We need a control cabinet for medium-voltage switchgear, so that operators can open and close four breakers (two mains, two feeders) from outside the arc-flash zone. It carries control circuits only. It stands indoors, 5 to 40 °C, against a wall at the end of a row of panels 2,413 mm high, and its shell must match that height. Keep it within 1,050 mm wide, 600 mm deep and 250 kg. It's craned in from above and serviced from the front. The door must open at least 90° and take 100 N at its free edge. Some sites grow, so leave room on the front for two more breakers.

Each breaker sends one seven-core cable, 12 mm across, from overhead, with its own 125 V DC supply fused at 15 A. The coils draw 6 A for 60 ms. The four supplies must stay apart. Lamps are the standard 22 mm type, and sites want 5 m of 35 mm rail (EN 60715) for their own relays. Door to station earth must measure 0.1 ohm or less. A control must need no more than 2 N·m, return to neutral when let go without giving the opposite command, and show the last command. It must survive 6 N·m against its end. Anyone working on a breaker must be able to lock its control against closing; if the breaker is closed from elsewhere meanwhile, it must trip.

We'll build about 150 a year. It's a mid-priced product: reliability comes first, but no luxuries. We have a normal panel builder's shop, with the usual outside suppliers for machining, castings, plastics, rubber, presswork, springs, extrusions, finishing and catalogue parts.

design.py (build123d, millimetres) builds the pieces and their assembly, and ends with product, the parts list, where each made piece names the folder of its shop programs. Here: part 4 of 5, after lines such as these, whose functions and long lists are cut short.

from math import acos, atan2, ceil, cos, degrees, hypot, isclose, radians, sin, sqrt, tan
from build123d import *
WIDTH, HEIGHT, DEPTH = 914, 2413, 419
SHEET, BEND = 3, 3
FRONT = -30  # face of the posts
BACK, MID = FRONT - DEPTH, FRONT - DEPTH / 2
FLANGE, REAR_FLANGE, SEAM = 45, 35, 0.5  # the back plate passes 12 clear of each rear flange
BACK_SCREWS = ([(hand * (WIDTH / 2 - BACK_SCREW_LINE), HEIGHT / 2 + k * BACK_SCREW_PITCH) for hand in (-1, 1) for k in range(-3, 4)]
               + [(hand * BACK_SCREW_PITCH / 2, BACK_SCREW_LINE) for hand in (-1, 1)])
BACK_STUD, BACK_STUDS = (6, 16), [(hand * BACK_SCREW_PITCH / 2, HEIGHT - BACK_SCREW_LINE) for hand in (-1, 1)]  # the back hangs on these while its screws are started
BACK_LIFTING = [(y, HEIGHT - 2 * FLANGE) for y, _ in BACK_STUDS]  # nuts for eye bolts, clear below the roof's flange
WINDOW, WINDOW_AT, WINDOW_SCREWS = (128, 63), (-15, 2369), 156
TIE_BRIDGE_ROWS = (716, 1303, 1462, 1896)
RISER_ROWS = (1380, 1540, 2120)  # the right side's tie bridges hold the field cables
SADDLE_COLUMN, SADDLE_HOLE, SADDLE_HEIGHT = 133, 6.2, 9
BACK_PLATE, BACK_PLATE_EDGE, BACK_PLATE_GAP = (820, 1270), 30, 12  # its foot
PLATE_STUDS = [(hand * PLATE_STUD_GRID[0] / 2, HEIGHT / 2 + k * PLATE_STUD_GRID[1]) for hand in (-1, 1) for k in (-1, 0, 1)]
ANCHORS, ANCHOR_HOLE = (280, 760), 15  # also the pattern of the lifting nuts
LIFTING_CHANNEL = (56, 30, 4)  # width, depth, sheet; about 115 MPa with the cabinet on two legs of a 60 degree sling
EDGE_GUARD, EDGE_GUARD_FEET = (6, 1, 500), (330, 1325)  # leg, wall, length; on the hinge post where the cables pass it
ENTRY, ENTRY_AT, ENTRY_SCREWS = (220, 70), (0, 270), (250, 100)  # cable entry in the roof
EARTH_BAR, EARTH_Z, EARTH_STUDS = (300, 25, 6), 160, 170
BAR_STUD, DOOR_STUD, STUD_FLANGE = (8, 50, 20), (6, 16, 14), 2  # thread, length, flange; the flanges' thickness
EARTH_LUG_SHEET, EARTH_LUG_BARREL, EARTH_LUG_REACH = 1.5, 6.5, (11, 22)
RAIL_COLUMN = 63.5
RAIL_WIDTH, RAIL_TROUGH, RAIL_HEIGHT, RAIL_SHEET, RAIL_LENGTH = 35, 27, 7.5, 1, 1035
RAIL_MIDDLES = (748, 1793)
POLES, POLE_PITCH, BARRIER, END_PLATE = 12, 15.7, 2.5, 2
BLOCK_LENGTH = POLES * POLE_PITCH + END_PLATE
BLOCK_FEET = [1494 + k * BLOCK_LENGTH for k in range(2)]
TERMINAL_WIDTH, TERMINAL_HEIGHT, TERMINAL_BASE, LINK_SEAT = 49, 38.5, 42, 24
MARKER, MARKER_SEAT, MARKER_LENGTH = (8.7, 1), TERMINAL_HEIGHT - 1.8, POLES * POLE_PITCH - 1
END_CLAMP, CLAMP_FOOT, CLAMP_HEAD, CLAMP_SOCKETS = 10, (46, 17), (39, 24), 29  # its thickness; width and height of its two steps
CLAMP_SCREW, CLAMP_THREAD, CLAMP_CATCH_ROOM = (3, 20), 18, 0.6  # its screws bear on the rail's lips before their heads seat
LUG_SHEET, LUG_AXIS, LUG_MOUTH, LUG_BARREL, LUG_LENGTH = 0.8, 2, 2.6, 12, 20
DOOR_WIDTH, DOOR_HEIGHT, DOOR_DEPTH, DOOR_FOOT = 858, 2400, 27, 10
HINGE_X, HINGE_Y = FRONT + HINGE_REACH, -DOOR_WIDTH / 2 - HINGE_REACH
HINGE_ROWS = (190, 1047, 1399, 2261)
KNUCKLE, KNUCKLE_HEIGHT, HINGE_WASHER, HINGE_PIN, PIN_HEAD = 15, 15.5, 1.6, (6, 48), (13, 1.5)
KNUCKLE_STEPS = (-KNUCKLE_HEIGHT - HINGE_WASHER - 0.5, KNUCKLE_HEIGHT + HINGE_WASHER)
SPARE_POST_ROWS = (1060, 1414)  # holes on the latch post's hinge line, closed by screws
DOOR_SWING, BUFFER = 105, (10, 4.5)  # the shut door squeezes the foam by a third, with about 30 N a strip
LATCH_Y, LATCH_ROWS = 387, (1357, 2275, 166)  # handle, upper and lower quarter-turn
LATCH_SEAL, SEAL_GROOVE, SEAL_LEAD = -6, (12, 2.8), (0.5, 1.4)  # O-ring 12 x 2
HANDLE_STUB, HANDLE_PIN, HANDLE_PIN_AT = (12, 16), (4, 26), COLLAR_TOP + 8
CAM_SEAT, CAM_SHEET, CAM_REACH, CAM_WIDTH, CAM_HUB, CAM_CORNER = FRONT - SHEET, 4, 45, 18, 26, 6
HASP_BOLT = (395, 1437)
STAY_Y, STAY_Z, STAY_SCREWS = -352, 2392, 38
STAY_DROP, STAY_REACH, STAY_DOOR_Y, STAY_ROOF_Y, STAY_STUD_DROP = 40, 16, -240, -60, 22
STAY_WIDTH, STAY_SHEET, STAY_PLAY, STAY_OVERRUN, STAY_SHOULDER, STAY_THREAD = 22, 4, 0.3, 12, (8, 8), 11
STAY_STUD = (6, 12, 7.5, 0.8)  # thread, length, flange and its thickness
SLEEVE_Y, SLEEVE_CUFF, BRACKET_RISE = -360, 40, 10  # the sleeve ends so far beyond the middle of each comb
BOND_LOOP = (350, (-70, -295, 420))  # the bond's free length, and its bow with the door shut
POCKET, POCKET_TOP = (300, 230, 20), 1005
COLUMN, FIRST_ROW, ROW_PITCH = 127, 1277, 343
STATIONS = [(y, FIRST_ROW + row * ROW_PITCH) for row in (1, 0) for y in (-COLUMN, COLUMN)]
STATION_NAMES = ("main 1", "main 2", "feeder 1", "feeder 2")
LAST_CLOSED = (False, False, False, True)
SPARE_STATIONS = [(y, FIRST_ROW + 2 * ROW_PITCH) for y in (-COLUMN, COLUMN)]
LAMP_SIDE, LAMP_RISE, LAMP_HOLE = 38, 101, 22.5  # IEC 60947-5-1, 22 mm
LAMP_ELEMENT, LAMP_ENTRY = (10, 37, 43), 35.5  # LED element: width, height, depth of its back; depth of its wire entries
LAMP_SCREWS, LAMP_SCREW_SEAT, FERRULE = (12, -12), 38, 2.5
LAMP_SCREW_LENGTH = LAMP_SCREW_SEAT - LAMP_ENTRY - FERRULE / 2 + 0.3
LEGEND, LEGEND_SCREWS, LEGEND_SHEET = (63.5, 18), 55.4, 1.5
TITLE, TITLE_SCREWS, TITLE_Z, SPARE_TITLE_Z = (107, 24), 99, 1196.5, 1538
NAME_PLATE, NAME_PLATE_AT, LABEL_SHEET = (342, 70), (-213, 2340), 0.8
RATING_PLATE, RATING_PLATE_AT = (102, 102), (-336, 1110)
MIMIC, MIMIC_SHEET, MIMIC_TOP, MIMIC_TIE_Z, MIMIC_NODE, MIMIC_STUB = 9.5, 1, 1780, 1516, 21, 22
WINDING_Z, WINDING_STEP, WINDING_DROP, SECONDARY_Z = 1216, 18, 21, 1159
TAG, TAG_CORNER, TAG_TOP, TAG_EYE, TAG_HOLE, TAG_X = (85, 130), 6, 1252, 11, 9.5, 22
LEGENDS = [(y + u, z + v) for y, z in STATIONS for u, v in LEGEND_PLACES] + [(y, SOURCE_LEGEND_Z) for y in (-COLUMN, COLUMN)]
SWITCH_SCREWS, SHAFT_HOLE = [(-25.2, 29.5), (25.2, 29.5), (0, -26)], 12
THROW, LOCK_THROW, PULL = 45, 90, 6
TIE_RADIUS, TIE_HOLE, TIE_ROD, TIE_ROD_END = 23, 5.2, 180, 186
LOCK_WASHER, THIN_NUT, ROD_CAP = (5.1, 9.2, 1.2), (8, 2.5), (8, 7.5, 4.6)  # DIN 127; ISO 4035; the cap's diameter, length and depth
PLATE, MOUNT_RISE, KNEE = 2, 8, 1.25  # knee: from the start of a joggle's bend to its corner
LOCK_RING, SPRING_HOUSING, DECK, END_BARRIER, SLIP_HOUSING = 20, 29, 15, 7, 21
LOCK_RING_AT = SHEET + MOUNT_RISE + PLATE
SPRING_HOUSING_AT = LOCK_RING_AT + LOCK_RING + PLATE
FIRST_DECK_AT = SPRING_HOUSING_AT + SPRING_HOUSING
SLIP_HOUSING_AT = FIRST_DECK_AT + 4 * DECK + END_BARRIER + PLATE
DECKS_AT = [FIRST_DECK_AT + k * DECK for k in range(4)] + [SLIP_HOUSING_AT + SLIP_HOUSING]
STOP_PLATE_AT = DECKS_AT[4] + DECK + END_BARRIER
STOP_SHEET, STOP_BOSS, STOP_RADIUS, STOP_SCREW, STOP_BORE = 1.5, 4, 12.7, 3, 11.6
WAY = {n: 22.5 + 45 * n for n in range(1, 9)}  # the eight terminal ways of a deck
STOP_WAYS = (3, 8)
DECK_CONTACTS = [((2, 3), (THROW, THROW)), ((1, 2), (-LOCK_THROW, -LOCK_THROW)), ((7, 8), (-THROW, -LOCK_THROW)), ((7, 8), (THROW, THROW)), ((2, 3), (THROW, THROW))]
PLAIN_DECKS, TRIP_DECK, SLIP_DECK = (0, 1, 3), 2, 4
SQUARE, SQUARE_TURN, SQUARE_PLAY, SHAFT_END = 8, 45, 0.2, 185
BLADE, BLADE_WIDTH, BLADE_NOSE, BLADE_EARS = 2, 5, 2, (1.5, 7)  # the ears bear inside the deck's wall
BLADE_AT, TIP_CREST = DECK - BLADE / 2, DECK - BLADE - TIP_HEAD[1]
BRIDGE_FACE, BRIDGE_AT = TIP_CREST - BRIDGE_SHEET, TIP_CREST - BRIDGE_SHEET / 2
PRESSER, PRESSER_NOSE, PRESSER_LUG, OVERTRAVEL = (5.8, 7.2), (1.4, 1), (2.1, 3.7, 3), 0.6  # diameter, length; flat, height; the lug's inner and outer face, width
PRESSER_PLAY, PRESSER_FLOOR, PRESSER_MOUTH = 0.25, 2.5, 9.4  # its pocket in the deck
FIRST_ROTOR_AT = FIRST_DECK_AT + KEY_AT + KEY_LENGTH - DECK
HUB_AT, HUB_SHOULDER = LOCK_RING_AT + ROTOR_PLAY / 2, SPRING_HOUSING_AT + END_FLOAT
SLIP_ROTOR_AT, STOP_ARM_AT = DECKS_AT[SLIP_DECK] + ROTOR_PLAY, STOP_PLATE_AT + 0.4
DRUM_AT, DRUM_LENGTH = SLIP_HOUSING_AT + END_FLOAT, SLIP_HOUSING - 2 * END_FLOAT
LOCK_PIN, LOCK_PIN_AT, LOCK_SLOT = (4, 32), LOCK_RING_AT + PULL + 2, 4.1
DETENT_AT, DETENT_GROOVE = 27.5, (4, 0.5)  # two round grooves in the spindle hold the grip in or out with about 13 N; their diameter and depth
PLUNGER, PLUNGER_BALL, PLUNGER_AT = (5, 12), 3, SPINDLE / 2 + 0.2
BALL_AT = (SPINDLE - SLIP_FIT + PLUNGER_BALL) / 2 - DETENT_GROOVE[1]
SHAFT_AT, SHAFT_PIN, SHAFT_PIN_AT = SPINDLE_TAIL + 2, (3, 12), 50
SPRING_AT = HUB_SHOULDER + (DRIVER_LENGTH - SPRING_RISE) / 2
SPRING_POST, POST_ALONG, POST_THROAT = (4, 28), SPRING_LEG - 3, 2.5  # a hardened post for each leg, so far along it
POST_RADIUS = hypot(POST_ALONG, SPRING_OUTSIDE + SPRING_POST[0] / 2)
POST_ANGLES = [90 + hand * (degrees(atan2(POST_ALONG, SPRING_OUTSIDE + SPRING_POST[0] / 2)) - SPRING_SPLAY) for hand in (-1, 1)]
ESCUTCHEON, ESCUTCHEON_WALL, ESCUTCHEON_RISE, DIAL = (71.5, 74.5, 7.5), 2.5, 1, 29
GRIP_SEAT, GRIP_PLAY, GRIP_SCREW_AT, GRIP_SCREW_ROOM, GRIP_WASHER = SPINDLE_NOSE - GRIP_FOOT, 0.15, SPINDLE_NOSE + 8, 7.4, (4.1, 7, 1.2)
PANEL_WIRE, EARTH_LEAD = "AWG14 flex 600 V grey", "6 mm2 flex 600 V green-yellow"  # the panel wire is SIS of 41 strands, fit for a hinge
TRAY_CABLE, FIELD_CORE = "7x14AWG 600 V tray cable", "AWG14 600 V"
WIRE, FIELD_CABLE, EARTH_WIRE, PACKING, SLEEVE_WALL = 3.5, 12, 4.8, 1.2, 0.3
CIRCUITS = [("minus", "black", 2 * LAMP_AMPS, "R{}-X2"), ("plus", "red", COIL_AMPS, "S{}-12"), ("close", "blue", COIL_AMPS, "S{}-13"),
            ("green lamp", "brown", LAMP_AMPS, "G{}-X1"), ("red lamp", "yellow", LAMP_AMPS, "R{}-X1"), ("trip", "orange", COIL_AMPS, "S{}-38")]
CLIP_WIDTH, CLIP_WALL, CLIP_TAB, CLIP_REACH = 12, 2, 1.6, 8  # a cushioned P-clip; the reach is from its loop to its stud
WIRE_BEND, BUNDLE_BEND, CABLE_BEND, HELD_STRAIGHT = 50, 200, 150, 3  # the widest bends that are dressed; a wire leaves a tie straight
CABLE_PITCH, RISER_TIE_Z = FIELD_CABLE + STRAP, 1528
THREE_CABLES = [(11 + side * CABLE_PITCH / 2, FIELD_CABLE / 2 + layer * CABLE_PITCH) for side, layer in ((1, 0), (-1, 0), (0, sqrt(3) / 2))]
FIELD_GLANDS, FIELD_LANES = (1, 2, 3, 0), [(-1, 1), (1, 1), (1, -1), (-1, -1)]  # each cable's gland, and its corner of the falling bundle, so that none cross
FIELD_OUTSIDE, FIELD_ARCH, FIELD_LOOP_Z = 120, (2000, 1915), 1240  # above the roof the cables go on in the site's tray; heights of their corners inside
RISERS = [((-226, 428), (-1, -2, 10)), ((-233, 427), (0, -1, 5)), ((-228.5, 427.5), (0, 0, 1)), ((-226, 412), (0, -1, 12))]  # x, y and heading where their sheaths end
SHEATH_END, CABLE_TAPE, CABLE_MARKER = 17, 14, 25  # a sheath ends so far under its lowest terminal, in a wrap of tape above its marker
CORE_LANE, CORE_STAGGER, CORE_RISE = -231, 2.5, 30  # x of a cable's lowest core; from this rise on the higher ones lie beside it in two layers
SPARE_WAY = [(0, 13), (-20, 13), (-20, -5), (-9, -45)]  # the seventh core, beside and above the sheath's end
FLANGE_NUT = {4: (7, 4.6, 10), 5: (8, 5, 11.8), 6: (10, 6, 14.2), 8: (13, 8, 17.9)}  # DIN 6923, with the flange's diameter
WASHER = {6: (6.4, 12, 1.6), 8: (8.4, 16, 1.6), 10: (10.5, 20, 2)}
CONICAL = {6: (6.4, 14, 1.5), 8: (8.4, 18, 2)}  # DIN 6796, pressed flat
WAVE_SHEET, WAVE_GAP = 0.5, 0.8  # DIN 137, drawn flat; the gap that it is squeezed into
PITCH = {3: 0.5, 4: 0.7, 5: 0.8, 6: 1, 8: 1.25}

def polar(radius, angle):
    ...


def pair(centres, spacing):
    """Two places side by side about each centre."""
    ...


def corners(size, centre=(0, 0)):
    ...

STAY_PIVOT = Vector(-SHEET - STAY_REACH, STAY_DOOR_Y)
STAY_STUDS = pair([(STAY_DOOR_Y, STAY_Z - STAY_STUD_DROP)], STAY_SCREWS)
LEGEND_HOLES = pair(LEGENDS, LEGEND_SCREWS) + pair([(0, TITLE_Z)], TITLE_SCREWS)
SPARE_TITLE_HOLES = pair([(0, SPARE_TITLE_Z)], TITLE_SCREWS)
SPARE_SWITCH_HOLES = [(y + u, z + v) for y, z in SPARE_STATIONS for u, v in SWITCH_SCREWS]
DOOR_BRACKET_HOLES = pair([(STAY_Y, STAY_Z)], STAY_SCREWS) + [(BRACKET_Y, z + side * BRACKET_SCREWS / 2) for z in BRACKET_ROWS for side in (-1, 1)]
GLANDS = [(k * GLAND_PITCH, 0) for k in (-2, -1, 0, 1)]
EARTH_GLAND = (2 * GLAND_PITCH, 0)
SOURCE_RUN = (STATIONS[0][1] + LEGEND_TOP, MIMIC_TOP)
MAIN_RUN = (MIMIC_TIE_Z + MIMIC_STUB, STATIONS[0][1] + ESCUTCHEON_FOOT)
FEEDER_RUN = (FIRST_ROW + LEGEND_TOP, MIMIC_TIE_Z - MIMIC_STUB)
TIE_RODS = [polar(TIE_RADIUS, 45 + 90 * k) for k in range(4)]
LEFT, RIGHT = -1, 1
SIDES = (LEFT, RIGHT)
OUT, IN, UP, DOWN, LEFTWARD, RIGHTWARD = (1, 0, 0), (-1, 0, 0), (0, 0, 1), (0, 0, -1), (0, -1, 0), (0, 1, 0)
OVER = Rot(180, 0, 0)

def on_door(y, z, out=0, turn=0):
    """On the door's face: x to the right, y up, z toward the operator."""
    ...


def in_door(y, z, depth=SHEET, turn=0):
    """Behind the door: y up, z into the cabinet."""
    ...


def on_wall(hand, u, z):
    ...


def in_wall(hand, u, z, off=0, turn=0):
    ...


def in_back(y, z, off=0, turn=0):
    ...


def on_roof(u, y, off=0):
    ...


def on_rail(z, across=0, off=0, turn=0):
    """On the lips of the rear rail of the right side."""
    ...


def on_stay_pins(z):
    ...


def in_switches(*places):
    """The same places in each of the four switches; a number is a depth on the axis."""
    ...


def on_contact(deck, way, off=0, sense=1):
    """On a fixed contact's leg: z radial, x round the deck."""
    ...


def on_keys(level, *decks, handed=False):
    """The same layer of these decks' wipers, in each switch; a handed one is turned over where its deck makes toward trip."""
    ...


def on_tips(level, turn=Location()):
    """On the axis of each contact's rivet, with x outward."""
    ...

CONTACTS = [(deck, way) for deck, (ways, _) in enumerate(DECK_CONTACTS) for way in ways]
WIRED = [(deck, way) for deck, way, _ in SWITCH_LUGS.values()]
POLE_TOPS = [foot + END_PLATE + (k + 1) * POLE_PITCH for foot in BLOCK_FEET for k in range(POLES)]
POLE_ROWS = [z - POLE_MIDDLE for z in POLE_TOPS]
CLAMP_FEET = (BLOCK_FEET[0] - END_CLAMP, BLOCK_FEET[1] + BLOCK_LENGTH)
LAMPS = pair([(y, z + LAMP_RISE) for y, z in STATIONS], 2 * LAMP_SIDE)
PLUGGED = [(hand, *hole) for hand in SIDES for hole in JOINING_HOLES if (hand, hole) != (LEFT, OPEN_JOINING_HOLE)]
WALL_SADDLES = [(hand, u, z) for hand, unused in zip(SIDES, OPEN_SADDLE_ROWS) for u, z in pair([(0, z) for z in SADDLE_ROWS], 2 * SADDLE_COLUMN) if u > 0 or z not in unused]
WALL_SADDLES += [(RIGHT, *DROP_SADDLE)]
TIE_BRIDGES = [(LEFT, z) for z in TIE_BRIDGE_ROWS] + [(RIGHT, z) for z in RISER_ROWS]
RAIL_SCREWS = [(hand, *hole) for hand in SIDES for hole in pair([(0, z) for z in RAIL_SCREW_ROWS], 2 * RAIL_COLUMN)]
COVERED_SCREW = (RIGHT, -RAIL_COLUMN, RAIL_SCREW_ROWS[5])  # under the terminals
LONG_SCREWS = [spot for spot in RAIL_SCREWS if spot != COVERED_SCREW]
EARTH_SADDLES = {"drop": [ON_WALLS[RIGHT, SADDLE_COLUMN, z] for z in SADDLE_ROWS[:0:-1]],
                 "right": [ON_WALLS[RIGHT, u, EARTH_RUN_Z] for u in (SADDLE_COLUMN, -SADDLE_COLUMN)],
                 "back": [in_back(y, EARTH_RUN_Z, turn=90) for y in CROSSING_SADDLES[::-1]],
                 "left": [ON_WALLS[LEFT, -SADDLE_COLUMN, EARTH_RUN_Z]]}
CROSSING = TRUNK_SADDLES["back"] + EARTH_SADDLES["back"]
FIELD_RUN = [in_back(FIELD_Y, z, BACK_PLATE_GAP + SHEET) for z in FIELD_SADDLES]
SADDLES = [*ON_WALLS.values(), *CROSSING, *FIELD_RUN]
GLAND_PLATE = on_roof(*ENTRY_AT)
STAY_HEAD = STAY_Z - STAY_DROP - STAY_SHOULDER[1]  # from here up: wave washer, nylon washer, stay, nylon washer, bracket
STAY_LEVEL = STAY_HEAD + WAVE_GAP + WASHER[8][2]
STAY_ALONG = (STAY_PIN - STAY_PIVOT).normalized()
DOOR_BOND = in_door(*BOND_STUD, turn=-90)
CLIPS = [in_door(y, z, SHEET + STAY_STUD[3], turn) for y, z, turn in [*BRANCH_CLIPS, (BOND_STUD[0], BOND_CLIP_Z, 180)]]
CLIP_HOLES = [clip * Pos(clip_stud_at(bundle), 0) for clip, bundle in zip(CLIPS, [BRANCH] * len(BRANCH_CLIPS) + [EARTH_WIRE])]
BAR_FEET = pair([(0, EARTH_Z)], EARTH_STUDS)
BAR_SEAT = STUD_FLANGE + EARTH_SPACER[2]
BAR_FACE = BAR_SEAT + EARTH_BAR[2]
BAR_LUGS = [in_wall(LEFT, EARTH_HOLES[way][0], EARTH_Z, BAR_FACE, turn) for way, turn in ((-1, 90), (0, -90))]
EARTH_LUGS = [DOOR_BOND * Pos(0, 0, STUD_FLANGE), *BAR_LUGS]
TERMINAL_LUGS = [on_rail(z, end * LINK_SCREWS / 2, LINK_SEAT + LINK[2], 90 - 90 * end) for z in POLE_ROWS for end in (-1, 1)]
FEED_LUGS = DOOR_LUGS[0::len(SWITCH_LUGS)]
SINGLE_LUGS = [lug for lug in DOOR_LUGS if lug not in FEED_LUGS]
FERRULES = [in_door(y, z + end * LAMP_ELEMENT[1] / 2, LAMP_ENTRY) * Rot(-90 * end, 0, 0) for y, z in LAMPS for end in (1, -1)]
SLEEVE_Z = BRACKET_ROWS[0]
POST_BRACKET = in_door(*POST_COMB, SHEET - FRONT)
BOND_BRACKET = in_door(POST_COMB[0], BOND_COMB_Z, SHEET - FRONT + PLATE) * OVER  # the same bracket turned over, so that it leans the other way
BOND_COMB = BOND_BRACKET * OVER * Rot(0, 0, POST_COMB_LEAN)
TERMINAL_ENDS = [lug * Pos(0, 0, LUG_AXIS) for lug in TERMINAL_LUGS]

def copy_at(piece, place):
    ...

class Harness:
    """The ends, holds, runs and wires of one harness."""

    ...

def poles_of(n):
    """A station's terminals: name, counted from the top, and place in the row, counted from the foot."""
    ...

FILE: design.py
def field_cores(harness, n, top, up):
    """From the end of a field cable's sheath its cores fan out to their terminals, and the spare one is turned back and capped."""
    for lane, (pole, k) in enumerate(poles_of(n)[::-1]):
        marker = harness.marked(pole, f"Terminal link-{k + 1}", "Field lug", TERMINAL_LUGS[2 * k + 1], TERMINAL_ENDS[2 * k + 1], fitted_in_place=True)
        end = harness.at(marker)
        x, y = CORE_LANE + lane * CORE_STAGGER, end.Y - lane % 2 * CORE_STAGGER
        if end.Z - top.Z < CORE_RISE + POLE_PITCH:
            harness.run("strip", marker, (end.Z - top.Z - 2, 7))
        else:
            harness.run("strip", marker, (9, 0), [(x, y, top.Z + CORE_RISE), (x, y, end.Z)])
    *corners_, cap = [top + Vector(OUT) * aside + up * rise for aside, rise in SPARE_WAY]
    harness.spot("ends", "spare", cap, up, "along", by="splice", fitted_in_place=True)
    harness.run("strip", "spare", (0, 10), corners_)
    cores = [(net, colour, amps, pole) for (net, colour, amps, _), (pole, _) in zip(CIRCUITS, poles_of(n))] + [("spare", "red", 0, "spare")]
    for pin, (net, colour, amps, end) in enumerate(cores, 1):
        harness.wire(f"{STATION_NAMES[n]} {net}", "strip", end, f"{FIELD_CORE} {colour}", amps, pin=pin)
    return [[f"{STATION_NAMES[n]} {net}", str(pin), str(pin), colour, amps] for pin, (net, colour, amps, _) in enumerate(cores, 1)]


def field_cable(n):
    """From its gland in an arch to the back plate, down that plate's edge, and in a loop that leaves length to spare up to its terminals."""
    cable, (spot, heading) = f"W{n + 1}", RISERS[n]
    harness, springy = Harness(f"Field cable {cable}", BACK_ON), {"radius": CABLE_BEND, "dressed": False}
    harness.entry_through(cable, "Cable gland", PLACES["Cable gland"][FIELD_GLANDS[n]])
    u, v = [side_ * CABLE_PITCH / 2 for side_ in FIELD_LANES[n]]
    plate_ = [f"plate {k + 1}" for k in range(len(FIELD_RUN))]
    for piece, names in (("Field cable tie", plate_), ("Riser anchor tie", ("foot", "head"))):
        for name, place in zip(names, PLACES[piece]):
            harness.hold(name, (place * Pos(0, 0, (FIELD_CABLE + CABLE_PITCH) / 2)).position + (-u if name == "foot" else u, v), UP, by=copy_at(piece, place))
    head, on_plate, foot = map(harness.at, ("head", plate_[0], "foot"))
    inward = Vector(u, v).dot(Vector(head.X - on_plate.X, head.Y - on_plate.Y).normalized())
    harness.run(f"{cable} gland", "head", (90, 90), **springy)
    harness.run("head", plate_[0], by=[(at.X, at.Y, z - 2 / 3 * inward) for at, z in zip((head, on_plate), FIELD_ARCH)], **springy)
    harness.runs(plate_, **springy)
    harness.run(plate_[-1], "foot", by=[(at.X, at.Y, FIELD_LOOP_Z + inward) for at in (on_plate, foot)], **springy)
    rising = ["foot", "marker"]
    if n < len(THREE_CABLES):
        across, height = THREE_CABLES[n]
        harness.hold("riser", (PLACES["Riser tie"][0] * Pos(across, 0, height)).position, UP, by="Riser tie-1")
        rising.insert(1, "riser")
    top, up = Vector(*spot, POLE_ROWS[poles_of(n)[-1][1]] - SHEATH_END), Vector(heading).normalized()
    harness.hold("marker", top - up * (CABLE_TAPE + CABLE_MARKER), up)
    harness.hold("tape", top - up * CABLE_TAPE, up)
    harness.spot("ends", "strip", top, up, "along", by="strip", fitted_in_place=True)
    harness.runs(rising, leads=(4, 4), **springy)
    harness.run("marker", "tape", cover="white shrink", **springy)
    harness.run("tape", "strip", cover="tape", **springy)
    harness.entry["cables"] = [{"kind": TRAY_CABLE, "d": FIELD_CABLE, "from": cable, "to": "strip", "cores": field_cores(harness, n, top, up)}]
    return harness.entry


def earth_end(harness, name, on, lug, **more):
    harness.lug(name, on, "Earth lug", lug, lug * Pos(EARTH_LUG_REACH[1], 0, EARTH_LUG_BARREL / 2), **more)


def station_earth():
    """Down the right side and round the foot of the shell to the earth bar, apart from the control wiring."""
    harness = Harness("Station earth", BACK_ON)
    harness.entry_through("PE", "Earth gland", PLACES["Earth gland"][0])
    earth_end(harness, "bar", "Earth bar-1", BAR_LUGS[1], fitted_in_place=True)
    drop, right, back, left = rows = [harness.saddles(name, places, EARTH_WIRE) for name, places in EARTH_SADDLES.items()]
    on_right, on_back, on_left, bar = map(harness.at, (right[0], back[0], left[0], "bar"))
    for row in rows:
        harness.runs(row)
    harness.run("PE gland", drop[0], (60, 45))
    harness.run(drop[-1], right[0], (150, 0), [on_right + Vector(OUT) * 40])
    harness.run(right[-1], back[0], by=[(on_back.X, on_right.Y, on_back.Z)])
    harness.run(back[-1], left[0], by=[(on_back.X, on_left.Y, on_back.Z)])
    harness.run(left[0], "bar", (20, 0), [(bar.X, bar.Y, on_left.Z)])
    harness.wire("PE", "PE", "bar", EARTH_LEAD)
    return harness.entry


def door_bond():
    """Hangs along the hinge from a clip under the door's stud to the lower post bracket."""
    harness = Harness("Door bond", ON_THE_BENCH)
    earth_end(harness, "door", "Earth stud-1", EARTH_LUGS[0])
    earth_end(harness, "bar", "Earth bar-1", BAR_LUGS[0], after=DOOR_HUNG)
    harness.clip("clip", "Bond clip", PLACES["Bond clip"][0], EARTH_WIRE)
    harness.runs(harness.comb("post", "Post bracket-2", BOND_COMB, EARTH_WIRE, after=DOOR_HUNG))
    harness.run("door", "clip")
    harness.loop("clip", *BOND_LOOP, "post 2")
    harness.run("post 1", "bar", (45, 35))
    harness.wire("PE", "door", "bar", EARTH_LEAD)
    return harness.entry


# ======================================================================== Every copy's place, by piece
SHELL = {
    "Floor": [Pos(MID, 0, 0)],
    "Left side": [Pos(MID, -WIDTH / 2, 0)],
    "Right side": [Pos(MID, WIDTH / 2, 0)],
    "Back": [in_back(0, 0, -SHEET)],
    "Back screw": [in_back(*spot, -SHEET) * OVER for spot in BACK_SCREWS],
    "Back nut": [in_back(*spot, SHEET) for spot in BACK_SCREWS],
    "Back stud": [in_back(*spot, SHEET) * OVER for spot in BACK_STUDS],
    "Back stud nut": [in_back(*spot, -SHEET) * OVER for spot in BACK_STUDS],
    "Back plate stud": [in_back(*spot) for spot in PLATE_STUDS],
    "Back plate spacer": [in_back(*spot, STUD_FLANGE) for spot in PLATE_STUDS],
    "Back plate": [in_back(0, 0, BACK_PLATE_GAP)],
    "Back plate nut": [in_back(*spot, BACK_PLATE_GAP + SHEET) for spot in PLATE_STUDS],
    "Roof": [on_roof(0, 0)],
    "Lifting channel": [on_roof(0, hand * ANCHORS[1] / 2, -SHEET) for hand in SIDES],
    "Lifting nut": [on_roof(*spot, -SHEET - LIFTING_CHANNEL[2]) * OVER for spot in corners(ANCHORS)],
    "Back lifting nut": [in_back(*spot) for spot in BACK_LIFTING],
    "Lifting hole bolt": [on_roof(*spot) for spot in corners(ANCHORS)],
    "Back hole bolt": [in_back(*spot, -SHEET) * OVER for spot in BACK_LIFTING],
    "Tie bridge": [in_wall(hand, 0, z) * Location(Plane.YZ.offset(-SHEET / 2)) for hand, z in TIE_BRIDGES],
    "Post bracket": [POST_BRACKET, BOND_BRACKET],
    "Wireway cover": [in_wall(hand, *WINDOW_AT) for hand in SIDES],
    "Cover screw": [on_wall(hand, *spot) for hand in SIDES for spot in pair([WINDOW_AT], WINDOW_SCREWS)],
    "Cover nut": [in_wall(hand, *spot, SHEET) for hand in SIDES for spot in pair([WINDOW_AT], WINDOW_SCREWS)],
    "Side plug": [on_wall(*spot) for spot in PLUGGED],
    "Tie saddle": SADDLES,
    "Saddle rivet": [saddle * Pos(0, 0, -SHEET) * OVER for saddle in SADDLES],
    "Door buffer": [on_door(hand * (DOOR_WIDTH - BUFFER[0]) / 2, DOOR_FOOT + DOOR_HEIGHT / 2, FRONT) for hand in SIDES],
    "Edge guard": [Pos(FRONT - SHEET / 2, FLANGE - WIDTH / 2, z) for z in EDGE_GUARD_FEET],
    "Gland plate": [GLAND_PLATE],
    "Gland plate screw": [GLAND_PLATE * Pos(*spot, SHEET) for spot in corners(ENTRY_SCREWS)],
    "Gland plate nut": [GLAND_PLATE * Pos(*spot, -SHEET) * OVER for spot in corners(ENTRY_SCREWS)],
    "Cable gland": [GLAND_PLATE * Pos(*spot, SHEET) for spot in GLANDS],
    "Cable gland nut": [GLAND_PLATE * Pos(*spot) * OVER for spot in GLANDS],
    "Earth gland": [GLAND_PLATE * Pos(*EARTH_GLAND, SHEET)],
    "Earth gland nut": [GLAND_PLATE * Pos(*EARTH_GLAND) * OVER],
    "Earth bar stud": [in_wall(LEFT, *spot) for spot in BAR_FEET],
    "Earth spacer": [in_wall(LEFT, *spot, STUD_FLANGE) for spot in BAR_FEET],
    "Earth bar": [in_wall(LEFT, 0, EARTH_Z, BAR_SEAT)],
    "Earth bar washer": [in_wall(LEFT, *spot, BAR_FACE) for spot in BAR_FEET],

    "Earth bar nut": [in_wall(LEFT, *spot, BAR_FACE + CONICAL[8][2]) for spot in BAR_FEET],
    "Earth screw": [lug * Pos(0, 0, EARTH_LUG_SHEET + CONICAL[6][2]) for lug in BAR_LUGS],
    "Rail": [in_wall(hand, *spot) for hand in SIDES for spot in pair([(0, z) for z in RAIL_MIDDLES], 2 * RAIL_COLUMN)],
    "Rail screw": [on_wall(*spot) for spot in LONG_SCREWS],
    "Short rail screw": [on_wall(*COVERED_SCREW)],
    "Rail nut": [in_wall(*spot, RAIL_SHEET) for spot in RAIL_SCREWS],
    "Terminal body": [on_rail(z, turn=180) for z in POLE_TOPS],
    "Terminal link": [on_rail(z, 0, LINK_SEAT) for z in POLE_ROWS],
    "Terminal end plate": [on_rail(foot + END_PLATE, turn=180) for foot in BLOCK_FEET],
    "Marker strip": [on_rail(foot + END_PLATE + MARKER_LENGTH / 2, 0, MARKER_SEAT) for foot in BLOCK_FEET],
    "Terminal cover": [on_rail(foot + BLOCK_LENGTH / 2) for foot in BLOCK_FEET],
    "End clamp": [on_rail(z) for z in CLAMP_FEET],
    "End clamp screw": [on_rail(z + END_CLAMP / 2, hand * CLAMP_SOCKETS / 2, CLAMP_SCREW[1]) for z in CLAMP_FEET for hand in SIDES],
    "Terminal lug": TERMINAL_LUGS[0::2],
    "Terminal lug sleeve": TERMINAL_LUGS[0::2],
    "Field lug": TERMINAL_LUGS[1::2],
    "Field lug sleeve": TERMINAL_LUGS[1::2],
    "Terminal screw": [lug * Pos(0, 0, LUG_SHEET) * Rot(0, 0, 50 * k) for k, lug in enumerate(TERMINAL_LUGS)],
    "Field cable tie": [saddle * Pos(0, 0, SADDLE_HEIGHT) for saddle in FIELD_RUN],
    "Riser tie": [in_wall(RIGHT, 0, RISER_TIE_Z, SADDLE_HEIGHT)],
    "Riser anchor tie": [in_wall(RIGHT, 0, z, SADDLE_HEIGHT) for z in RISER_ROWS[::2]],
    "Post knuckle": [Pos(HINGE_X, HINGE_Y, z) * Rot(0, 0, 180) for z in HINGE_ROWS],
    "Post knuckle screw": [in_door(HINGE_Y, z, SHEET - FRONT) for z in HINGE_ROWS],
    "Spare post screw": [on_door(-HINGE_Y, z, FRONT) for z in SPARE_POST_ROWS],
    "Spare post nut": [in_door(-HINGE_Y, z, SHEET - FRONT) for z in SPARE_POST_ROWS],
    "Stay bracket": [in_door(STAY_ROOF_Y, STAY_Z, SHEET - FRONT)],
    "Roof bracket screw": [on_door(*spot, FRONT) for spot in pair([(STAY_ROOF_Y, STAY_Z)], STAY_SCREWS)],
    "Roof bracket nut": [in_door(*spot, 2 * SHEET - FRONT) for spot in pair([(STAY_ROOF_Y, STAY_Z)], STAY_SCREWS)],
}
# The first copy of these is on the door, the others are on the shell
SHARED = {
    "Stay screw": [place * OVER for place in on_stay_pins(STAY_HEAD)],
    "Stay wave washer": on_stay_pins(STAY_HEAD),
    "Stay lower washer": on_stay_pins(STAY_HEAD + WAVE_GAP),
    "Stay upper washer": on_stay_pins(STAY_LEVEL + STAY_SHEET),
    "Stay nut": on_stay_pins(STAY_Z - STAY_DROP + SHEET),
    "Earth lug": EARTH_LUGS,
    "Earth washer": [lug * Pos(0, 0, EARTH_LUG_SHEET) for lug in EARTH_LUGS],
}
DOOR = {
    "Door": [on_door(0, 0)],
    "Earth stud": [DOOR_BOND],
    "Clip stud": [hole * Pos(0, 0, -STAY_STUD[3]) for hole in CLIP_HOLES],
    "Branch clip": CLIPS[:-1],
    "Bond clip": CLIPS[-1:],
    "Clip nut": [hole * Pos(0, 0, CLIP_TAB) for hole in CLIP_HOLES],
    "Earth nut": [EARTH_LUGS[0] * Pos(0, 0, EARTH_LUG_SHEET + CONICAL[6][2])],
    "Door knuckle": [Pos(HINGE_X, HINGE_Y, z + step) * Rot(0, 0, 90) for z in HINGE_ROWS for step in KNUCKLE_STEPS],
    "Door knuckle screw": [Pos(HINGE_X, SHEET - DOOR_WIDTH / 2, z + step) * Rot(-90, 0, 0) for z in HINGE_ROWS for step in KNUCKLE_STEPS],
    "Hinge washer": [Pos(HINGE_X, HINGE_Y, z + step + KNUCKLE_HEIGHT / 2) for z in HINGE_ROWS for step in (KNUCKLE_STEPS[0], 0)],
    "Hinge pin": [Pos(HINGE_X, HINGE_Y, z + KNUCKLE_STEPS[1] + KNUCKLE_HEIGHT / 2) for z in HINGE_ROWS],
    "Latch housing": [on_door(LATCH_Y, z) for z in LATCH_ROWS],
    "Latch nut": [in_door(LATCH_Y, z) for z in LATCH_ROWS],
    "Hasp hole bolt": [on_door(*HASP_BOLT)],
    "Hasp hole washer": [in_door(*HASP_BOLT)],
    "Hasp hole nut": [in_door(*HASP_BOLT, SHEET + WASHER[10][2])],
    "Stay stud": [in_door(*spot) for spot in STAY_STUDS],
    "Door stay bracket": [in_door(STAY_DOOR_Y, STAY_Z)],
    "Stay stud nut": [in_door(*spot, 2 * SHEET) for spot in STAY_STUDS],
    "Harness bracket": [in_door(SLEEVE_Y, SLEEVE_Z)],
    "Door bracket screw": [on_door(*spot) for spot in DOOR_BRACKET_HOLES],
    "Door bracket nut": [in_door(*spot, SHEET + grip) for spot, grip in zip(DOOR_BRACKET_HOLES, (SHEET, SHEET, PLATE, PLATE, 0, 0))],
    "Document pocket": [in_door(0, POCKET_TOP - POCKET[1] / 2)],
    "Name plate": [on_door(*NAME_PLATE_AT)],
    "Rating plate": [on_door(*RATING_PLATE_AT)],
    "Legend plate": [on_door(*spot) for spot in LEGENDS],
    "Title plate": [on_door(0, TITLE_Z)],
    "Legend screw": [on_door(*spot, LEGEND_SHEET) for spot in LEGEND_HOLES],
    "Spare legend screw": [in_door(*spot) for spot in SPARE_TITLE_HOLES],
    "Mimic source": [on_door(y, sum(SOURCE_RUN) / 2) for y in (-COLUMN, COLUMN)],
    "Mimic main": [on_door(y, sum(MAIN_RUN) / 2) for y in (-COLUMN, COLUMN)],
    "Mimic feeder": [on_door(y, sum(FEEDER_RUN) / 2) for y in (-COLUMN, COLUMN)],
    "Mimic bus": [on_door(0, MIMIC_TIE_Z, turn=90)],
    "Mimic node": [on_door(-COLUMN, MIMIC_TIE_Z), on_door(COLUMN, MIMIC_TIE_Z, turn=180)],
    "Mimic winding": [on_door(y, WINDING_Z) for y in (-COLUMN, COLUMN)],
    "Mimic secondary": [on_door(-COLUMN, SECONDARY_Z, turn=180)],
    "Blanking plug": [on_door(*spot) for spot in pair([(y, z + LAMP_RISE) for y, z in SPARE_STATIONS], 2 * LAMP_SIDE)],
    "Blanking bolt": [on_door(*spot, WASHER[10][2]) for spot in SPARE_STATIONS],
    "Blanking washer": [face(*spot) for face in (on_door, in_door) for spot in SPARE_STATIONS],
    "Blanking nut": [in_door(*spot, SHEET + WASHER[10][2]) for spot in SPARE_STATIONS],
    "Spare hole screw": [on_door(*spot) for spot in SPARE_SWITCH_HOLES],
    "Spare hole nut": [in_door(*spot) for spot in SPARE_SWITCH_HOLES],
    "Green lens": [on_door(*spot) for spot in LAMPS[0::2]],
    "Red lens": [on_door(*spot) for spot in LAMPS[1::2]],
    "Lamp nut": [in_door(*spot) for spot in LAMPS],
    "Lamp holder": [in_door(*spot, 0) for spot in LAMPS],
    "Green LED": [in_door(*spot, 0) for spot in LAMPS[0::2]],
    "Red LED": [in_door(*spot, 0) for spot in LAMPS[1::2]],
    "Lamp terminal": [in_door(y, z + v, LAMP_ENTRY + FERRULE / 2 + LAMP_SCREW_LENGTH) for y, z in LAMPS for v in LAMP_SCREWS],
    "Ferrule": FERRULES[0::4] + FERRULES[1::2],
    "Twin ferrule": FERRULES[2::4],
    "Escutcheon": [on_door(*spot) for spot in STATIONS],
    "Escutcheon screw": [on_door(y + u, z + v, ESCUTCHEON[2] - ESCUTCHEON_WALL) for y, z in STATIONS for u, v in SWITCH_SCREWS],
    "Flag washer": [on_door(*spot) for spot in STATIONS],
    "Mounting plate": in_switches(SHEET),
    "Tie rod": in_switches(*[Pos(*spot, TIE_ROD_END) for spot in TIE_RODS]),
    "Tie rod jam nut": in_switches(*[Pos(*spot, SHEET + MOUNT_RISE) * OVER for spot in TIE_RODS]),
    "Tie rod sleeve": in_switches(*[Pos(*spot, LOCK_RING_AT) for spot in TIE_RODS]),
    "Lock ring": in_switches(LOCK_RING_AT),
    "Bearing plate": in_switches(SPRING_HOUSING_AT - PLATE, SLIP_HOUSING_AT - PLATE),
    "Spring housing": in_switches(SPRING_HOUSING_AT),
    "Spring post": in_switches(*[Pos(*polar(POST_RADIUS, angle), FIRST_DECK_AT - SPRING_POST[1]) for angle in POST_ANGLES]),
    "Return spring": in_switches(SPRING_AT),
    "Deck": in_switches(*DECKS_AT),
    "End barrier": in_switches(DECKS_AT[3] + DECK, DECKS_AT[4] + DECK),
    "Slip housing": in_switches(SLIP_HOUSING_AT),
    "Fixed contact": in_switches(*[Pos(0, 0, DECKS_AT[deck]) * Rot(0, 0, WAY[way]) for deck, way in CONTACTS]),
    "Contact rivet": on_tips(DECK - BLADE, OVER),
    "Contact spring": on_tips(PRESSER_FLOOR),
    "Contact presser": on_tips(BRIDGE_FACE - PRESSER[1]),
    "Contact screw": in_switches(*[on_contact(*contact, LUG_SHEET * (contact in WIRED)) for contact in CONTACTS]),
    "Contact nut": in_switches(*[on_contact(*contact, -BLADE) * OVER * Rot(0, 0, 90) for contact in CONTACTS]),
    "Feed lug": FEED_LUGS,
    "Feed lug sleeve": FEED_LUGS,
    "Switch lug": SINGLE_LUGS,
    "Switch lug sleeve": SINGLE_LUGS,
    "Stop plate": in_switches(STOP_PLATE_AT),
    "Stop screw": in_switches(*[Pos(*polar(STOP_RADIUS, WAY[n]), STOP_PLATE_AT + STOP_BOSS + STOP_SHEET) for n in STOP_WAYS]),
    "Tie rod washer": in_switches(*[Pos(*spot, STOP_PLATE_AT + STOP_SHEET) for spot in TIE_RODS]),
    "Tie rod nut": in_switches(*[Pos(*spot, STOP_PLATE_AT + STOP_SHEET + LOCK_WASHER[2]) for spot in TIE_RODS]),
    "Tie rod cap": in_switches(*[Pos(*spot, TIE_ROD_END - ROD_CAP[2]) for spot in TIE_RODS]),
}
# What turns with each switch's shaft
ROTORS = {
    "Shaft": in_switches(Rot(0, 0, SQUARE_TURN)),
    "Drive hub": in_switches(0),
    "Shaft pin": in_switches(Location((-SHAFT_PIN[1] / 2, 0, SHAFT_PIN_AT), (0, 90, 0))),
    "Detent plunger": in_switches(Location((0, PLUNGER_AT, DETENT_AT), (-90, 0, 0))),
    "Spring driver": in_switches(HUB_SHOULDER),
    "Rotor": in_switches(*[FIRST_ROTOR_AT + k * DECK for k in range(5)]),
    "Wiper bridge": on_keys(BRIDGE_AT, *PLAIN_DECKS, handed=True),
    "Wiper spacer": on_keys(TIP_CREST, *PLAIN_DECKS),
    "Trip wiper bridge": on_keys(BRIDGE_AT, TRIP_DECK, handed=True),
    "Trip wiper spacer": on_keys(TIP_CREST, TRIP_DECK),
    "Damper drum": in_switches(DRUM_AT),
    "Stop arm": in_switches(STOP_ARM_AT),
    "Rear bush": in_switches(Pos(0, 0, STOP_ARM_AT + PLATE) * Rot(0, 0, SQUARE_TURN)),
}
# What is pulled out with each grip
GRIPS = {
    "Grip": [on_door(*spot) for spot in STATIONS],
    "Grip washer": [on_door(*spot, GRIP_SCREW_AT) for spot in STATIONS],
    "Grip screw": [on_door(*spot, GRIP_SCREW_AT + GRIP_WASHER[2]) for spot in STATIONS],
    "Spindle": in_switches(0),
    "Lock pin": in_switches(Location((-LOCK_PIN[1] / 2, 0, LOCK_PIN_AT), (0, 90, 0))),
}
SLIPS = {
    "Slip rotor": [in_door(*spot, SLIP_ROTOR_AT, THROW * closed) for spot, closed in zip(STATIONS, LAST_CLOSED)],
    "Slip wiper bridge": on_keys(BRIDGE_AT, SLIP_DECK, handed=True),
    "Slip wiper spacer": on_keys(TIP_CREST, SLIP_DECK),
}
LATCHES = {
    "Latch seal": [on_door(LATCH_Y, z, LATCH_SEAL) for z in LATCH_ROWS],
    "Latch cam": [on_door(LATCH_Y, z, CAM_SEAT) for z in LATCH_ROWS],
    "Cam screw": [in_door(LATCH_Y, z, CAM_SHEET - CAM_SEAT) for z in LATCH_ROWS],
}
HANDLE = on_door(LATCH_Y, LATCH_ROWS[0])
PLACES = SHELL | SHARED | DOOR | ROTORS | GRIPS | SLIPS | LATCHES | {
    "Detent ball": in_switches(Pos(0, BALL_AT, DETENT_AT)),
    "Door handle": [HANDLE],
    "Handle spindle": [HANDLE],
    "Handle pin": [HANDLE * Location((-HANDLE_PIN[1] / 2, 0, HANDLE_PIN_AT), (0, 90, 0))],
    "Latch insert": [on_door(LATCH_Y, z) for z in LATCH_ROWS[1:]],
    "Lockout tag": [on_door(-COLUMN, TAG_TOP - TAG[1] / 2, TAG_X)],
    "Tag tie": [on_door(-COLUMN, FIRST_ROW, TAG_X)],
    "Green flag": [on_door(*spot) for spot, closed in zip(STATIONS, LAST_CLOSED) if not closed],
    "Red flag": [on_door(*spot, turn=-THROW) for spot, closed in zip(STATIONS, LAST_CLOSED) if closed],
    "Stay": [Location(Plane((STAY_PIVOT.X, STAY_PIVOT.Y, STAY_LEVEL), x_dir=STAY_ALONG, z_dir=UP))],
}


def copies(name, piece):
    return [place * piece for place in PLACES[name]]


def every(*pieces):
    """The names of all copies of these pieces."""
    return [f"{piece}-{k + 1}" for piece in pieces for k in range(len(PLACES[piece]))]


def share(n, of, *pieces):
    """The copies that belong to unit n of so many like units."""
    return [name for piece in pieces for k, name in enumerate(every(piece)) if k * of // len(PLACES[piece]) == n]


def put(what, way, travel):
    return {"put": [what] if isinstance(what, str) else what, "from": way, "travel": travel}


def put_inside(what, way, travel, seat=(IN, 0)):
    """Comes in through the open back, then from that way; seat is the way and length of a last move."""
    moves = seat, (way, travel), (IN, DEPTH + 100)
    return {"put": [what] if isinstance(what, str) else what, "path": [Vector(heading) * length for heading, length in moves if length]}


def switch_steps(n):
    """One switch, stacked from its mounting plate backward."""

    def own(*pieces):
        return share(n, 4, *pieces)

    def stack(*names):
        return put(list(names), IN, 200)

    def outward(way):
        u, v = polar(1, WAY[way])
        return 0, -u, v

    def by_deck(layer):
        return dict(zip((*PLAIN_DECKS, TRIP_DECK, SLIP_DECK), own(*[kind + layer for kind in WIPERS])))

    rotors, plates, barriers = own("Rotor"), own("Bearing plate"), own("End barrier")
    spacers, bridges = map(by_deck, (" spacer", " bridge"))

    def contact(k, way):
        return f"contact {n + 1}.{k + 1}{way}"

    def deck(k, its_rotor):
        """The contacts are held down on their springs by their outer legs until the next deck is on."""
        small = [stack(*own(piece)[2 * k:2 * k + 2]) for piece in ("Contact nut", "Contact spring", "Contact presser")]
        return [stack(own("Deck")[k]), stack(its_rotor), *small, stack(bridges[k]), stack(spacers[k]), *[stack(f"@{contact(k, way)}") for way in DECK_CONTACTS[k][0]]]

    return [
        {"group": f"spindle {n + 1}", "steps": [{"put": own("Spindle")}, put(own("Lock pin"), RIGHTWARD, 30)]},
        {"group": f"shaft {n + 1}", "steps": [{"put": own("Shaft")}, put(own("Drive hub"), OUT, 30), put(own("Shaft pin"), RIGHTWARD, 20),
                                              put(f"@spindle {n + 1}", OUT, 30), put(own("Detent plunger", "Detent ball"), UP, 20)]},
        {"group": f"spring {n + 1}", "steps": [{"put": own("Spring driver")}, put(own("Return spring"), DOWN, 30)]},
        {"group": f"centring {n + 1}", "steps": [{"put": own("Spring housing")}, put(own("Spring post"), IN, 40), {"put": [f"@spring {n + 1}"], "path": [Vector(DOWN) * 8, Vector(IN) * 40]}]},
        *[{"group": contact(*spot), "steps": [{"put": [blade]}, put(rivet, OUT, 10)]} for spot, blade, rivet in zip(CONTACTS, own("Fixed contact"), own("Contact rivet"))],
        {"group": f"switch {n + 1}", "steps": [
            {"put": own("Mounting plate")}, stack(*own("Tie rod")), put(own("Tie rod jam nut"), OUT, 20), stack(*own("Tie rod sleeve")), stack(*own("Lock ring")),
            stack(f"@shaft {n + 1}"), stack(plates[0]), stack(f"@centring {n + 1}"),
            *[step for k in range(SLIP_DECK) for step in deck(k, rotors[k])],
            stack(barriers[0]), stack(plates[1]), stack(rotors[-1]), stack(*own("Slip housing")), stack(*own("Damper drum")), *deck(SLIP_DECK, *own("Slip rotor")),
            stack(barriers[1]), *[stack(*own(piece)) for piece in ("Stop arm", "Rear bush", "Stop plate", "Stop screw", "Tie rod washer", "Tie rod nut", "Tie rod cap")],
            *[put(name, outward(way), 20) for name, (k, way) in zip(own("Contact screw"), CONTACTS) if (k, way) not in WIRED],
        ]},
    ]


def switch_wiring_steps():
    steps = []
    for j, (deck, way) in enumerate(WIRED):
        u, v = polar(1, WAY[way])
        lugs = every("Switch lug", "Switch lug sleeve")[j - 1::len(WIRED) - 1] if j else every("Feed lug", "Feed lug sleeve")
        steps += [put(lugs, (0, -u, v), 20), put(every("Contact screw")[CONTACTS.index((deck, way))::len(CONTACTS)], (0, -u, v), 20)]
    return steps


def landing_steps(n, lug):
    """The door's wires and its bond (0), or the field cores and the station earth (1), are screwed down in the shell."""
    earthing = f"Earth lug-{n + 2}", f"Earth washer-{n + 2}", f"Earth screw-{n + 1}"
    return [*[put_inside(name, RIGHTWARD, 80) for name in earthing], *[put_inside(names, LEFTWARD, 80) for names in (every(lug, f"{lug} sleeve"), every("Terminal screw")[n::2])]]


def wall_steps(n):
    hand = SIDES[n]
    outside, inside = (0, hand, 0), (0, -hand, 0)

    def here(piece, spots):
        return [name for name, spot in zip(every(piece), spots) if spot[0] == hand]

    return [put_inside(here("Tie saddle", WALL_SADDLES), inside, 80), put(here("Saddle rivet", WALL_SADDLES), outside, 30),
            put(here("Rail screw", LONG_SCREWS) + here("Short rail screw", [COVERED_SCREW]), outside, 30),
            put_inside(share(n, 2, "Rail"), inside, 80), put_inside(share(n, 2, "Rail nut"), inside, 80),
            put_inside(share(n, 2, "Wireway cover"), (0, -hand, -1), 80), put(share(n, 2, "Cover screw"), outside, 30), put_inside(share(n, 2, "Cover nut"), (0, -hand, -1), 80, seat=(inside, 12)),
            put(here("Side plug", PLUGGED), outside, 30)]


def block_steps(n):
    poles = zip(share(n, 2, "Terminal body")[::-1], share(n, 2, "Terminal link")[::-1])
    return {"group": f"block {n + 1}", "steps": [*[put(name, DOWN, 30) for pole in poles for name in pole], put(share(n, 2, "Terminal end plate"), DOWN, 30),
                                                 put(share(n, 2, "Marker strip"), UP, BLOCK_LENGTH)]}


def hinge_steps(n):
    """A hinge is pinned on the bench, so its pin keeps the knuckles in line while they are screwed down. The door goes on and comes off by the four screws in the post."""
    post, lower, upper, lower_washer, upper_washer, hinge_pin = share(n, len(HINGE_ROWS), "Post knuckle", "Door knuckle", "Hinge washer", "Hinge pin")
    return {"group": f"hinge {n + 1}", "steps": [{"put": [upper]}, put(hinge_pin, UP, 60), *[put(name, DOWN, 40) for name in (upper_washer, post, lower_washer, lower)]]}


def door_steps():
    """The door is fitted out on the bench."""

    def front(*pieces):
        return [put(every(piece), OUT, 70) for piece in pieces]

    def behind(*pieces):
        return [put(every(piece), IN, 70) for piece in pieces]

    return [
        {"put": ["Door-1"]}, *behind("Earth stud", "Stay stud", "Clip stud", "Document pocket"),
        *[put(f"@hinge {n + 1}", LEFTWARD, 30) for n in range(len(HINGE_ROWS))], put(every("Door knuckle screw"), RIGHTWARD, 30),
        *front(*STUCK_ON), put(every("Legend plate", "Title plate", "Blanking plug", "Hasp hole bolt", "Spare hole screw", "Door bracket screw"), OUT, 30),
        *front("Legend screw"), put(["Door stay bracket-1", "Harness bracket-1"], IN, 70),
        *behind("Spare legend screw", "Hasp hole washer", "Hasp hole nut", "Spare hole nut", "Door bracket nut", "Stay stud nut"),
        put(share(0, 2, "Blanking washer"), OUT, 30), *front("Blanking bolt"), put(share(1, 2, "Blanking washer"), IN, 30), *behind("Blanking nut"),
        *front("Green lens", "Red lens"), *behind("Lamp nut"), put(every("Lamp holder", "Green LED", "Red LED", "Lamp terminal"), IN, 70),
        *[put(f"@switch {n + 1}", IN, 100) for n in range(4)],
        *front("Flag washer", "Green flag", "Red flag", "Escutcheon", "Escutcheon screw", "Grip", "Grip washer", "Grip screw"),
        *behind("Branch clip", "Bond clip", "Clip nut"),
        put(every("Ferrule")[:len(STATIONS)] + every("Twin ferrule"), UP, 12), put(every("Ferrule")[len(STATIONS):], DOWN, 12), *switch_wiring_steps(),
        put("Earth lug-1", IN, 30), put("Earth washer-1", IN, 30), *behind("Earth nut"),
        *[put(f"@{latch}", OUT, 60) for latch in LATCH_SPINDLES], *behind("Latch nut"),
    ]

def assembly_steps():
    def latch(n, name, spindle):
        return {"group": name, "steps": [{"put": spindle[:1]}, *[put(copy, way, 40) for copy, way in zip(spindle[1:], (OUT, RIGHTWARD))],
                                         put(f"Latch seal-{n + 1}", IN, 40), put(f"Latch housing-{n + 1}", IN, 50)]}

    def riveted(saddles):
        return [put([f"{piece}-{SADDLES.index(saddle) + 1}" for saddle in saddles], way, 30) for piece, way in (("Tie saddle", OUT), ("Saddle rivet", IN))]

    def with_nuts(name, sheet, *more):
        return {"group": name, "steps": [{"put": [sheet]}, put([nut_ for nut_, host in BACK_NUTS if host == sheet], OUT, 20), *more]}

    return [
        with_nuts("floor", "Floor-1"), with_nuts("left side", "Left side-1", put(every("Tie bridge")[:len(TIE_BRIDGE_ROWS)], RIGHTWARD, 60), put(every("Post bracket"), IN, 20)),
        with_nuts("right side", "Right side-1", put(every("Tie bridge")[len(TIE_BRIDGE_ROWS):], LEFTWARD, 60)),
        *[{"group": f"channel {n + 1}", "steps": [{"put": [name]}, put(every("Lifting nut")[n::2], DOWN, 40)]} for n, name in enumerate(every("Lifting channel"))],
        {"group": "roof", "steps": [{"put": ["Roof-1"]}, put(every("Back stud"), OUT, 20), put("@channel 1", DOWN, 60), put("@channel 2", DOWN, 60)]},
        {"put": ["@floor"]}, put("@left side", LEFTWARD, 80), put("@right side", RIGHTWARD, 80), put("@roof", UP, 80),
        put_inside(every("Earth bar stud"), RIGHTWARD, 80), put(every("Spare post screw"), OUT, 30), put_inside(every("Spare post nut"), LEFTWARD, 80, seat=(IN, 30)),
        *wall_steps(0), *wall_steps(1), put(every("Door buffer"), OUT, 30), put(every("Edge guard"), RIGHTWARD, 30),
        *[put_inside(every(piece), RIGHTWARD, 80) for piece in ("Earth spacer", "Earth bar", "Earth bar washer", "Earth bar nut")],
        {"group": "entry", "steps": [{"put": ["Gland plate-1"]}, put(every("Cable gland", "Earth gland"), UP, 30), put(every("Cable gland nut", "Earth gland nut"), DOWN, 30)]},
        put("@entry", UP, 30), put(every("Gland plate screw", "Lifting hole bolt"), UP, 30), put_inside(every("Gland plate nut"), DOWN, 80),
        put(every("Roof bracket screw"), OUT, 30), put_inside("Stay bracket-1", DOWN, 80, seat=(IN, 40)), put(every("Roof bracket nut"), IN, 30),
        *[step for n in range(2) for step in (block_steps(n), put_inside(f"@block {n + 1}", LEFTWARD, 80))],
        *[put_inside(every(piece), LEFTWARD, 80) for piece in ("End clamp", "End clamp screw")],
        *[step for n in range(4) for step in switch_steps(n)],
        *[latch(n, *pair_) for n, pair_ in enumerate(LATCH_SPINDLES.items())],
        *map(hinge_steps, range(len(HINGE_ROWS))),
        {"group": "door", "steps": door_steps()}, put("@door", OUT, 250),
        put_inside(every("Post knuckle screw"), RIGHTWARD, 80, seat=(IN, 30)),
        *[put_inside(every(piece), LEFTWARD, 80, seat=(IN, 30)) for piece in ("Latch cam", "Cam screw")],
        *[put_inside(every(piece), DOWN, 30) for piece in ("Stay upper washer", "Stay", "Stay lower washer", "Stay wave washer", "Stay screw")], put(every("Stay nut"), UP, 12),
        *landing_steps(0, "Terminal lug"),
        *landing_steps(1, "Field lug"),  # these lugs come on site, on their cables and through the door
        put_inside(every("Terminal cover"), LEFTWARD, 80),  # snapped on through the door too, once the field cores are landed
        {"group": "back plate", "steps": [{"put": ["Back plate-1"]}, *riveted(FIELD_RUN)]},
        {"group": "back", "steps": [{"put": ["Back-1"]}, put(every("Back plate stud", "Back lifting nut"), OUT, 30), *riveted(CROSSING),
                                    put(every("Back plate spacer"), OUT, 30), put("@back plate", OUT, 40), put(every("Back plate nut"), OUT, 30)]},
        put("@back", IN, 60), *[put(every(piece), IN, 30) for piece in ("Back stud nut", "Back screw", "Back hole bolt")],
        {"put": every("Field cable tie", "Riser anchor tie", "Riser tie", "Tag tie"), "in_place": "tied"}, {"put": ["Lockout tag-1"], "in_place": "threaded"},
    ]


def made(folder, material, finish, **more):
    return {"folder": folder, "material": material, "finish": finish, **more}


def bought(name, finish, material, grams, **more):
    return {"bought": name, "finish": finish, "material": material, "grams": grams, **more}


def standard(name, finish="zinc steel"):
    return {"bought": name, "finish": finish}


def thread(d, pitch, start, end, male=False, spots=((0, 0),)):
    return [{"male": male, "d": d, "pitch": pitch, "from": [*spot, start], "to": [*spot, end]} for spot in spots]


def serrated_nut(d, grams):
    return bought(f"serrated flange nut DIN 6923 M{d}", "zinc steel", "steel", grams, threads=thread(d, PITCH[d], 0, FLANGE_NUT[d][1]))


def serrated_bolt(d, length, grams):
    return bought(f"serrated flange bolt DIN 6921 M{d}x{length}", "zinc steel", "steel", grams, threads=thread(d, PITCH[d], 0, -length, male=True))


def joined(firsts, seconds, how):
    """Each of firsts with its partner in seconds; fewer seconds are shared out evenly."""
    return [[name, seconds[k * len(seconds) // len(firsts)], how] for k, name in enumerate(firsts)]


def hinge(name, on, moves, at, axis, **more):
    return {"name": name, "type": "hinge", "on": on, "moves": moves, "at": at, "axis": axis, **more}


GREY, YELLOW_ZINC, MIMIC_RED, LUG_BLUE, NATURAL = "#a4a5a1 paint", "#c6c08e zinc steel", "#a3242a plastic", "#2f5a90 plastic", "#e6e1d3 plastic"
GREEN, RED, BLACK_ANODISED = "#0b8a55 plastic", "#cf2a1c plastic", "#1e1e20 anodised aluminium"
S235, S355, DC01, FREE_CUTTING, PHENOLIC = "mild steel S235", "structural steel S355", "steel DC01", "free-cutting steel 11SMnPb30", "bakelite"
PILOT_LIGHT, RING_LUG, FIELD_LUG = "22 mm LED pilot light 125 V DC 1 W", "insulated ring lug 2.5 mm2 M4", "vinyl-insulated ring lug 2.5 mm2 M4"
LARGE_LUG = "ring lug 6 mm2 M4 with insulating sleeve"
STUCK_ON = ("Name plate", "Rating plate", "Mimic source", "Mimic main", "Mimic feeder", "Mimic bus", "Mimic node", "Mimic winding", "Mimic secondary")
WIPERS = ("Wiper", "Trip wiper", "Slip wiper")
BALL_PLUNGER = "spring ball plunger M5 x 12 with thread lock, 8 to 14 N"
# Each crimped end: its kind, and the mm2 that its barrel takes. Two wires share only the feed lug and the twin ferrule, which are sized for both
CRIMPS = {**dict.fromkeys(("Terminal lug", "Field lug", "Switch lug"), ("ring M4", 2.5)), "Feed lug": ("ring M4 4-6 mm2", 6), "Ferrule": ("ferrule", 2.5), "Twin ferrule": ("ferrule twin 2x2.5", 5),
          "Earth lug": ("ring M6", 6)}
ON_THE_BENCH, DOOR_HUNG, BACK_ON = "Grip screw-1", "Stay nut-1", "Back hole bolt-1"  # the steps after which wires are laid
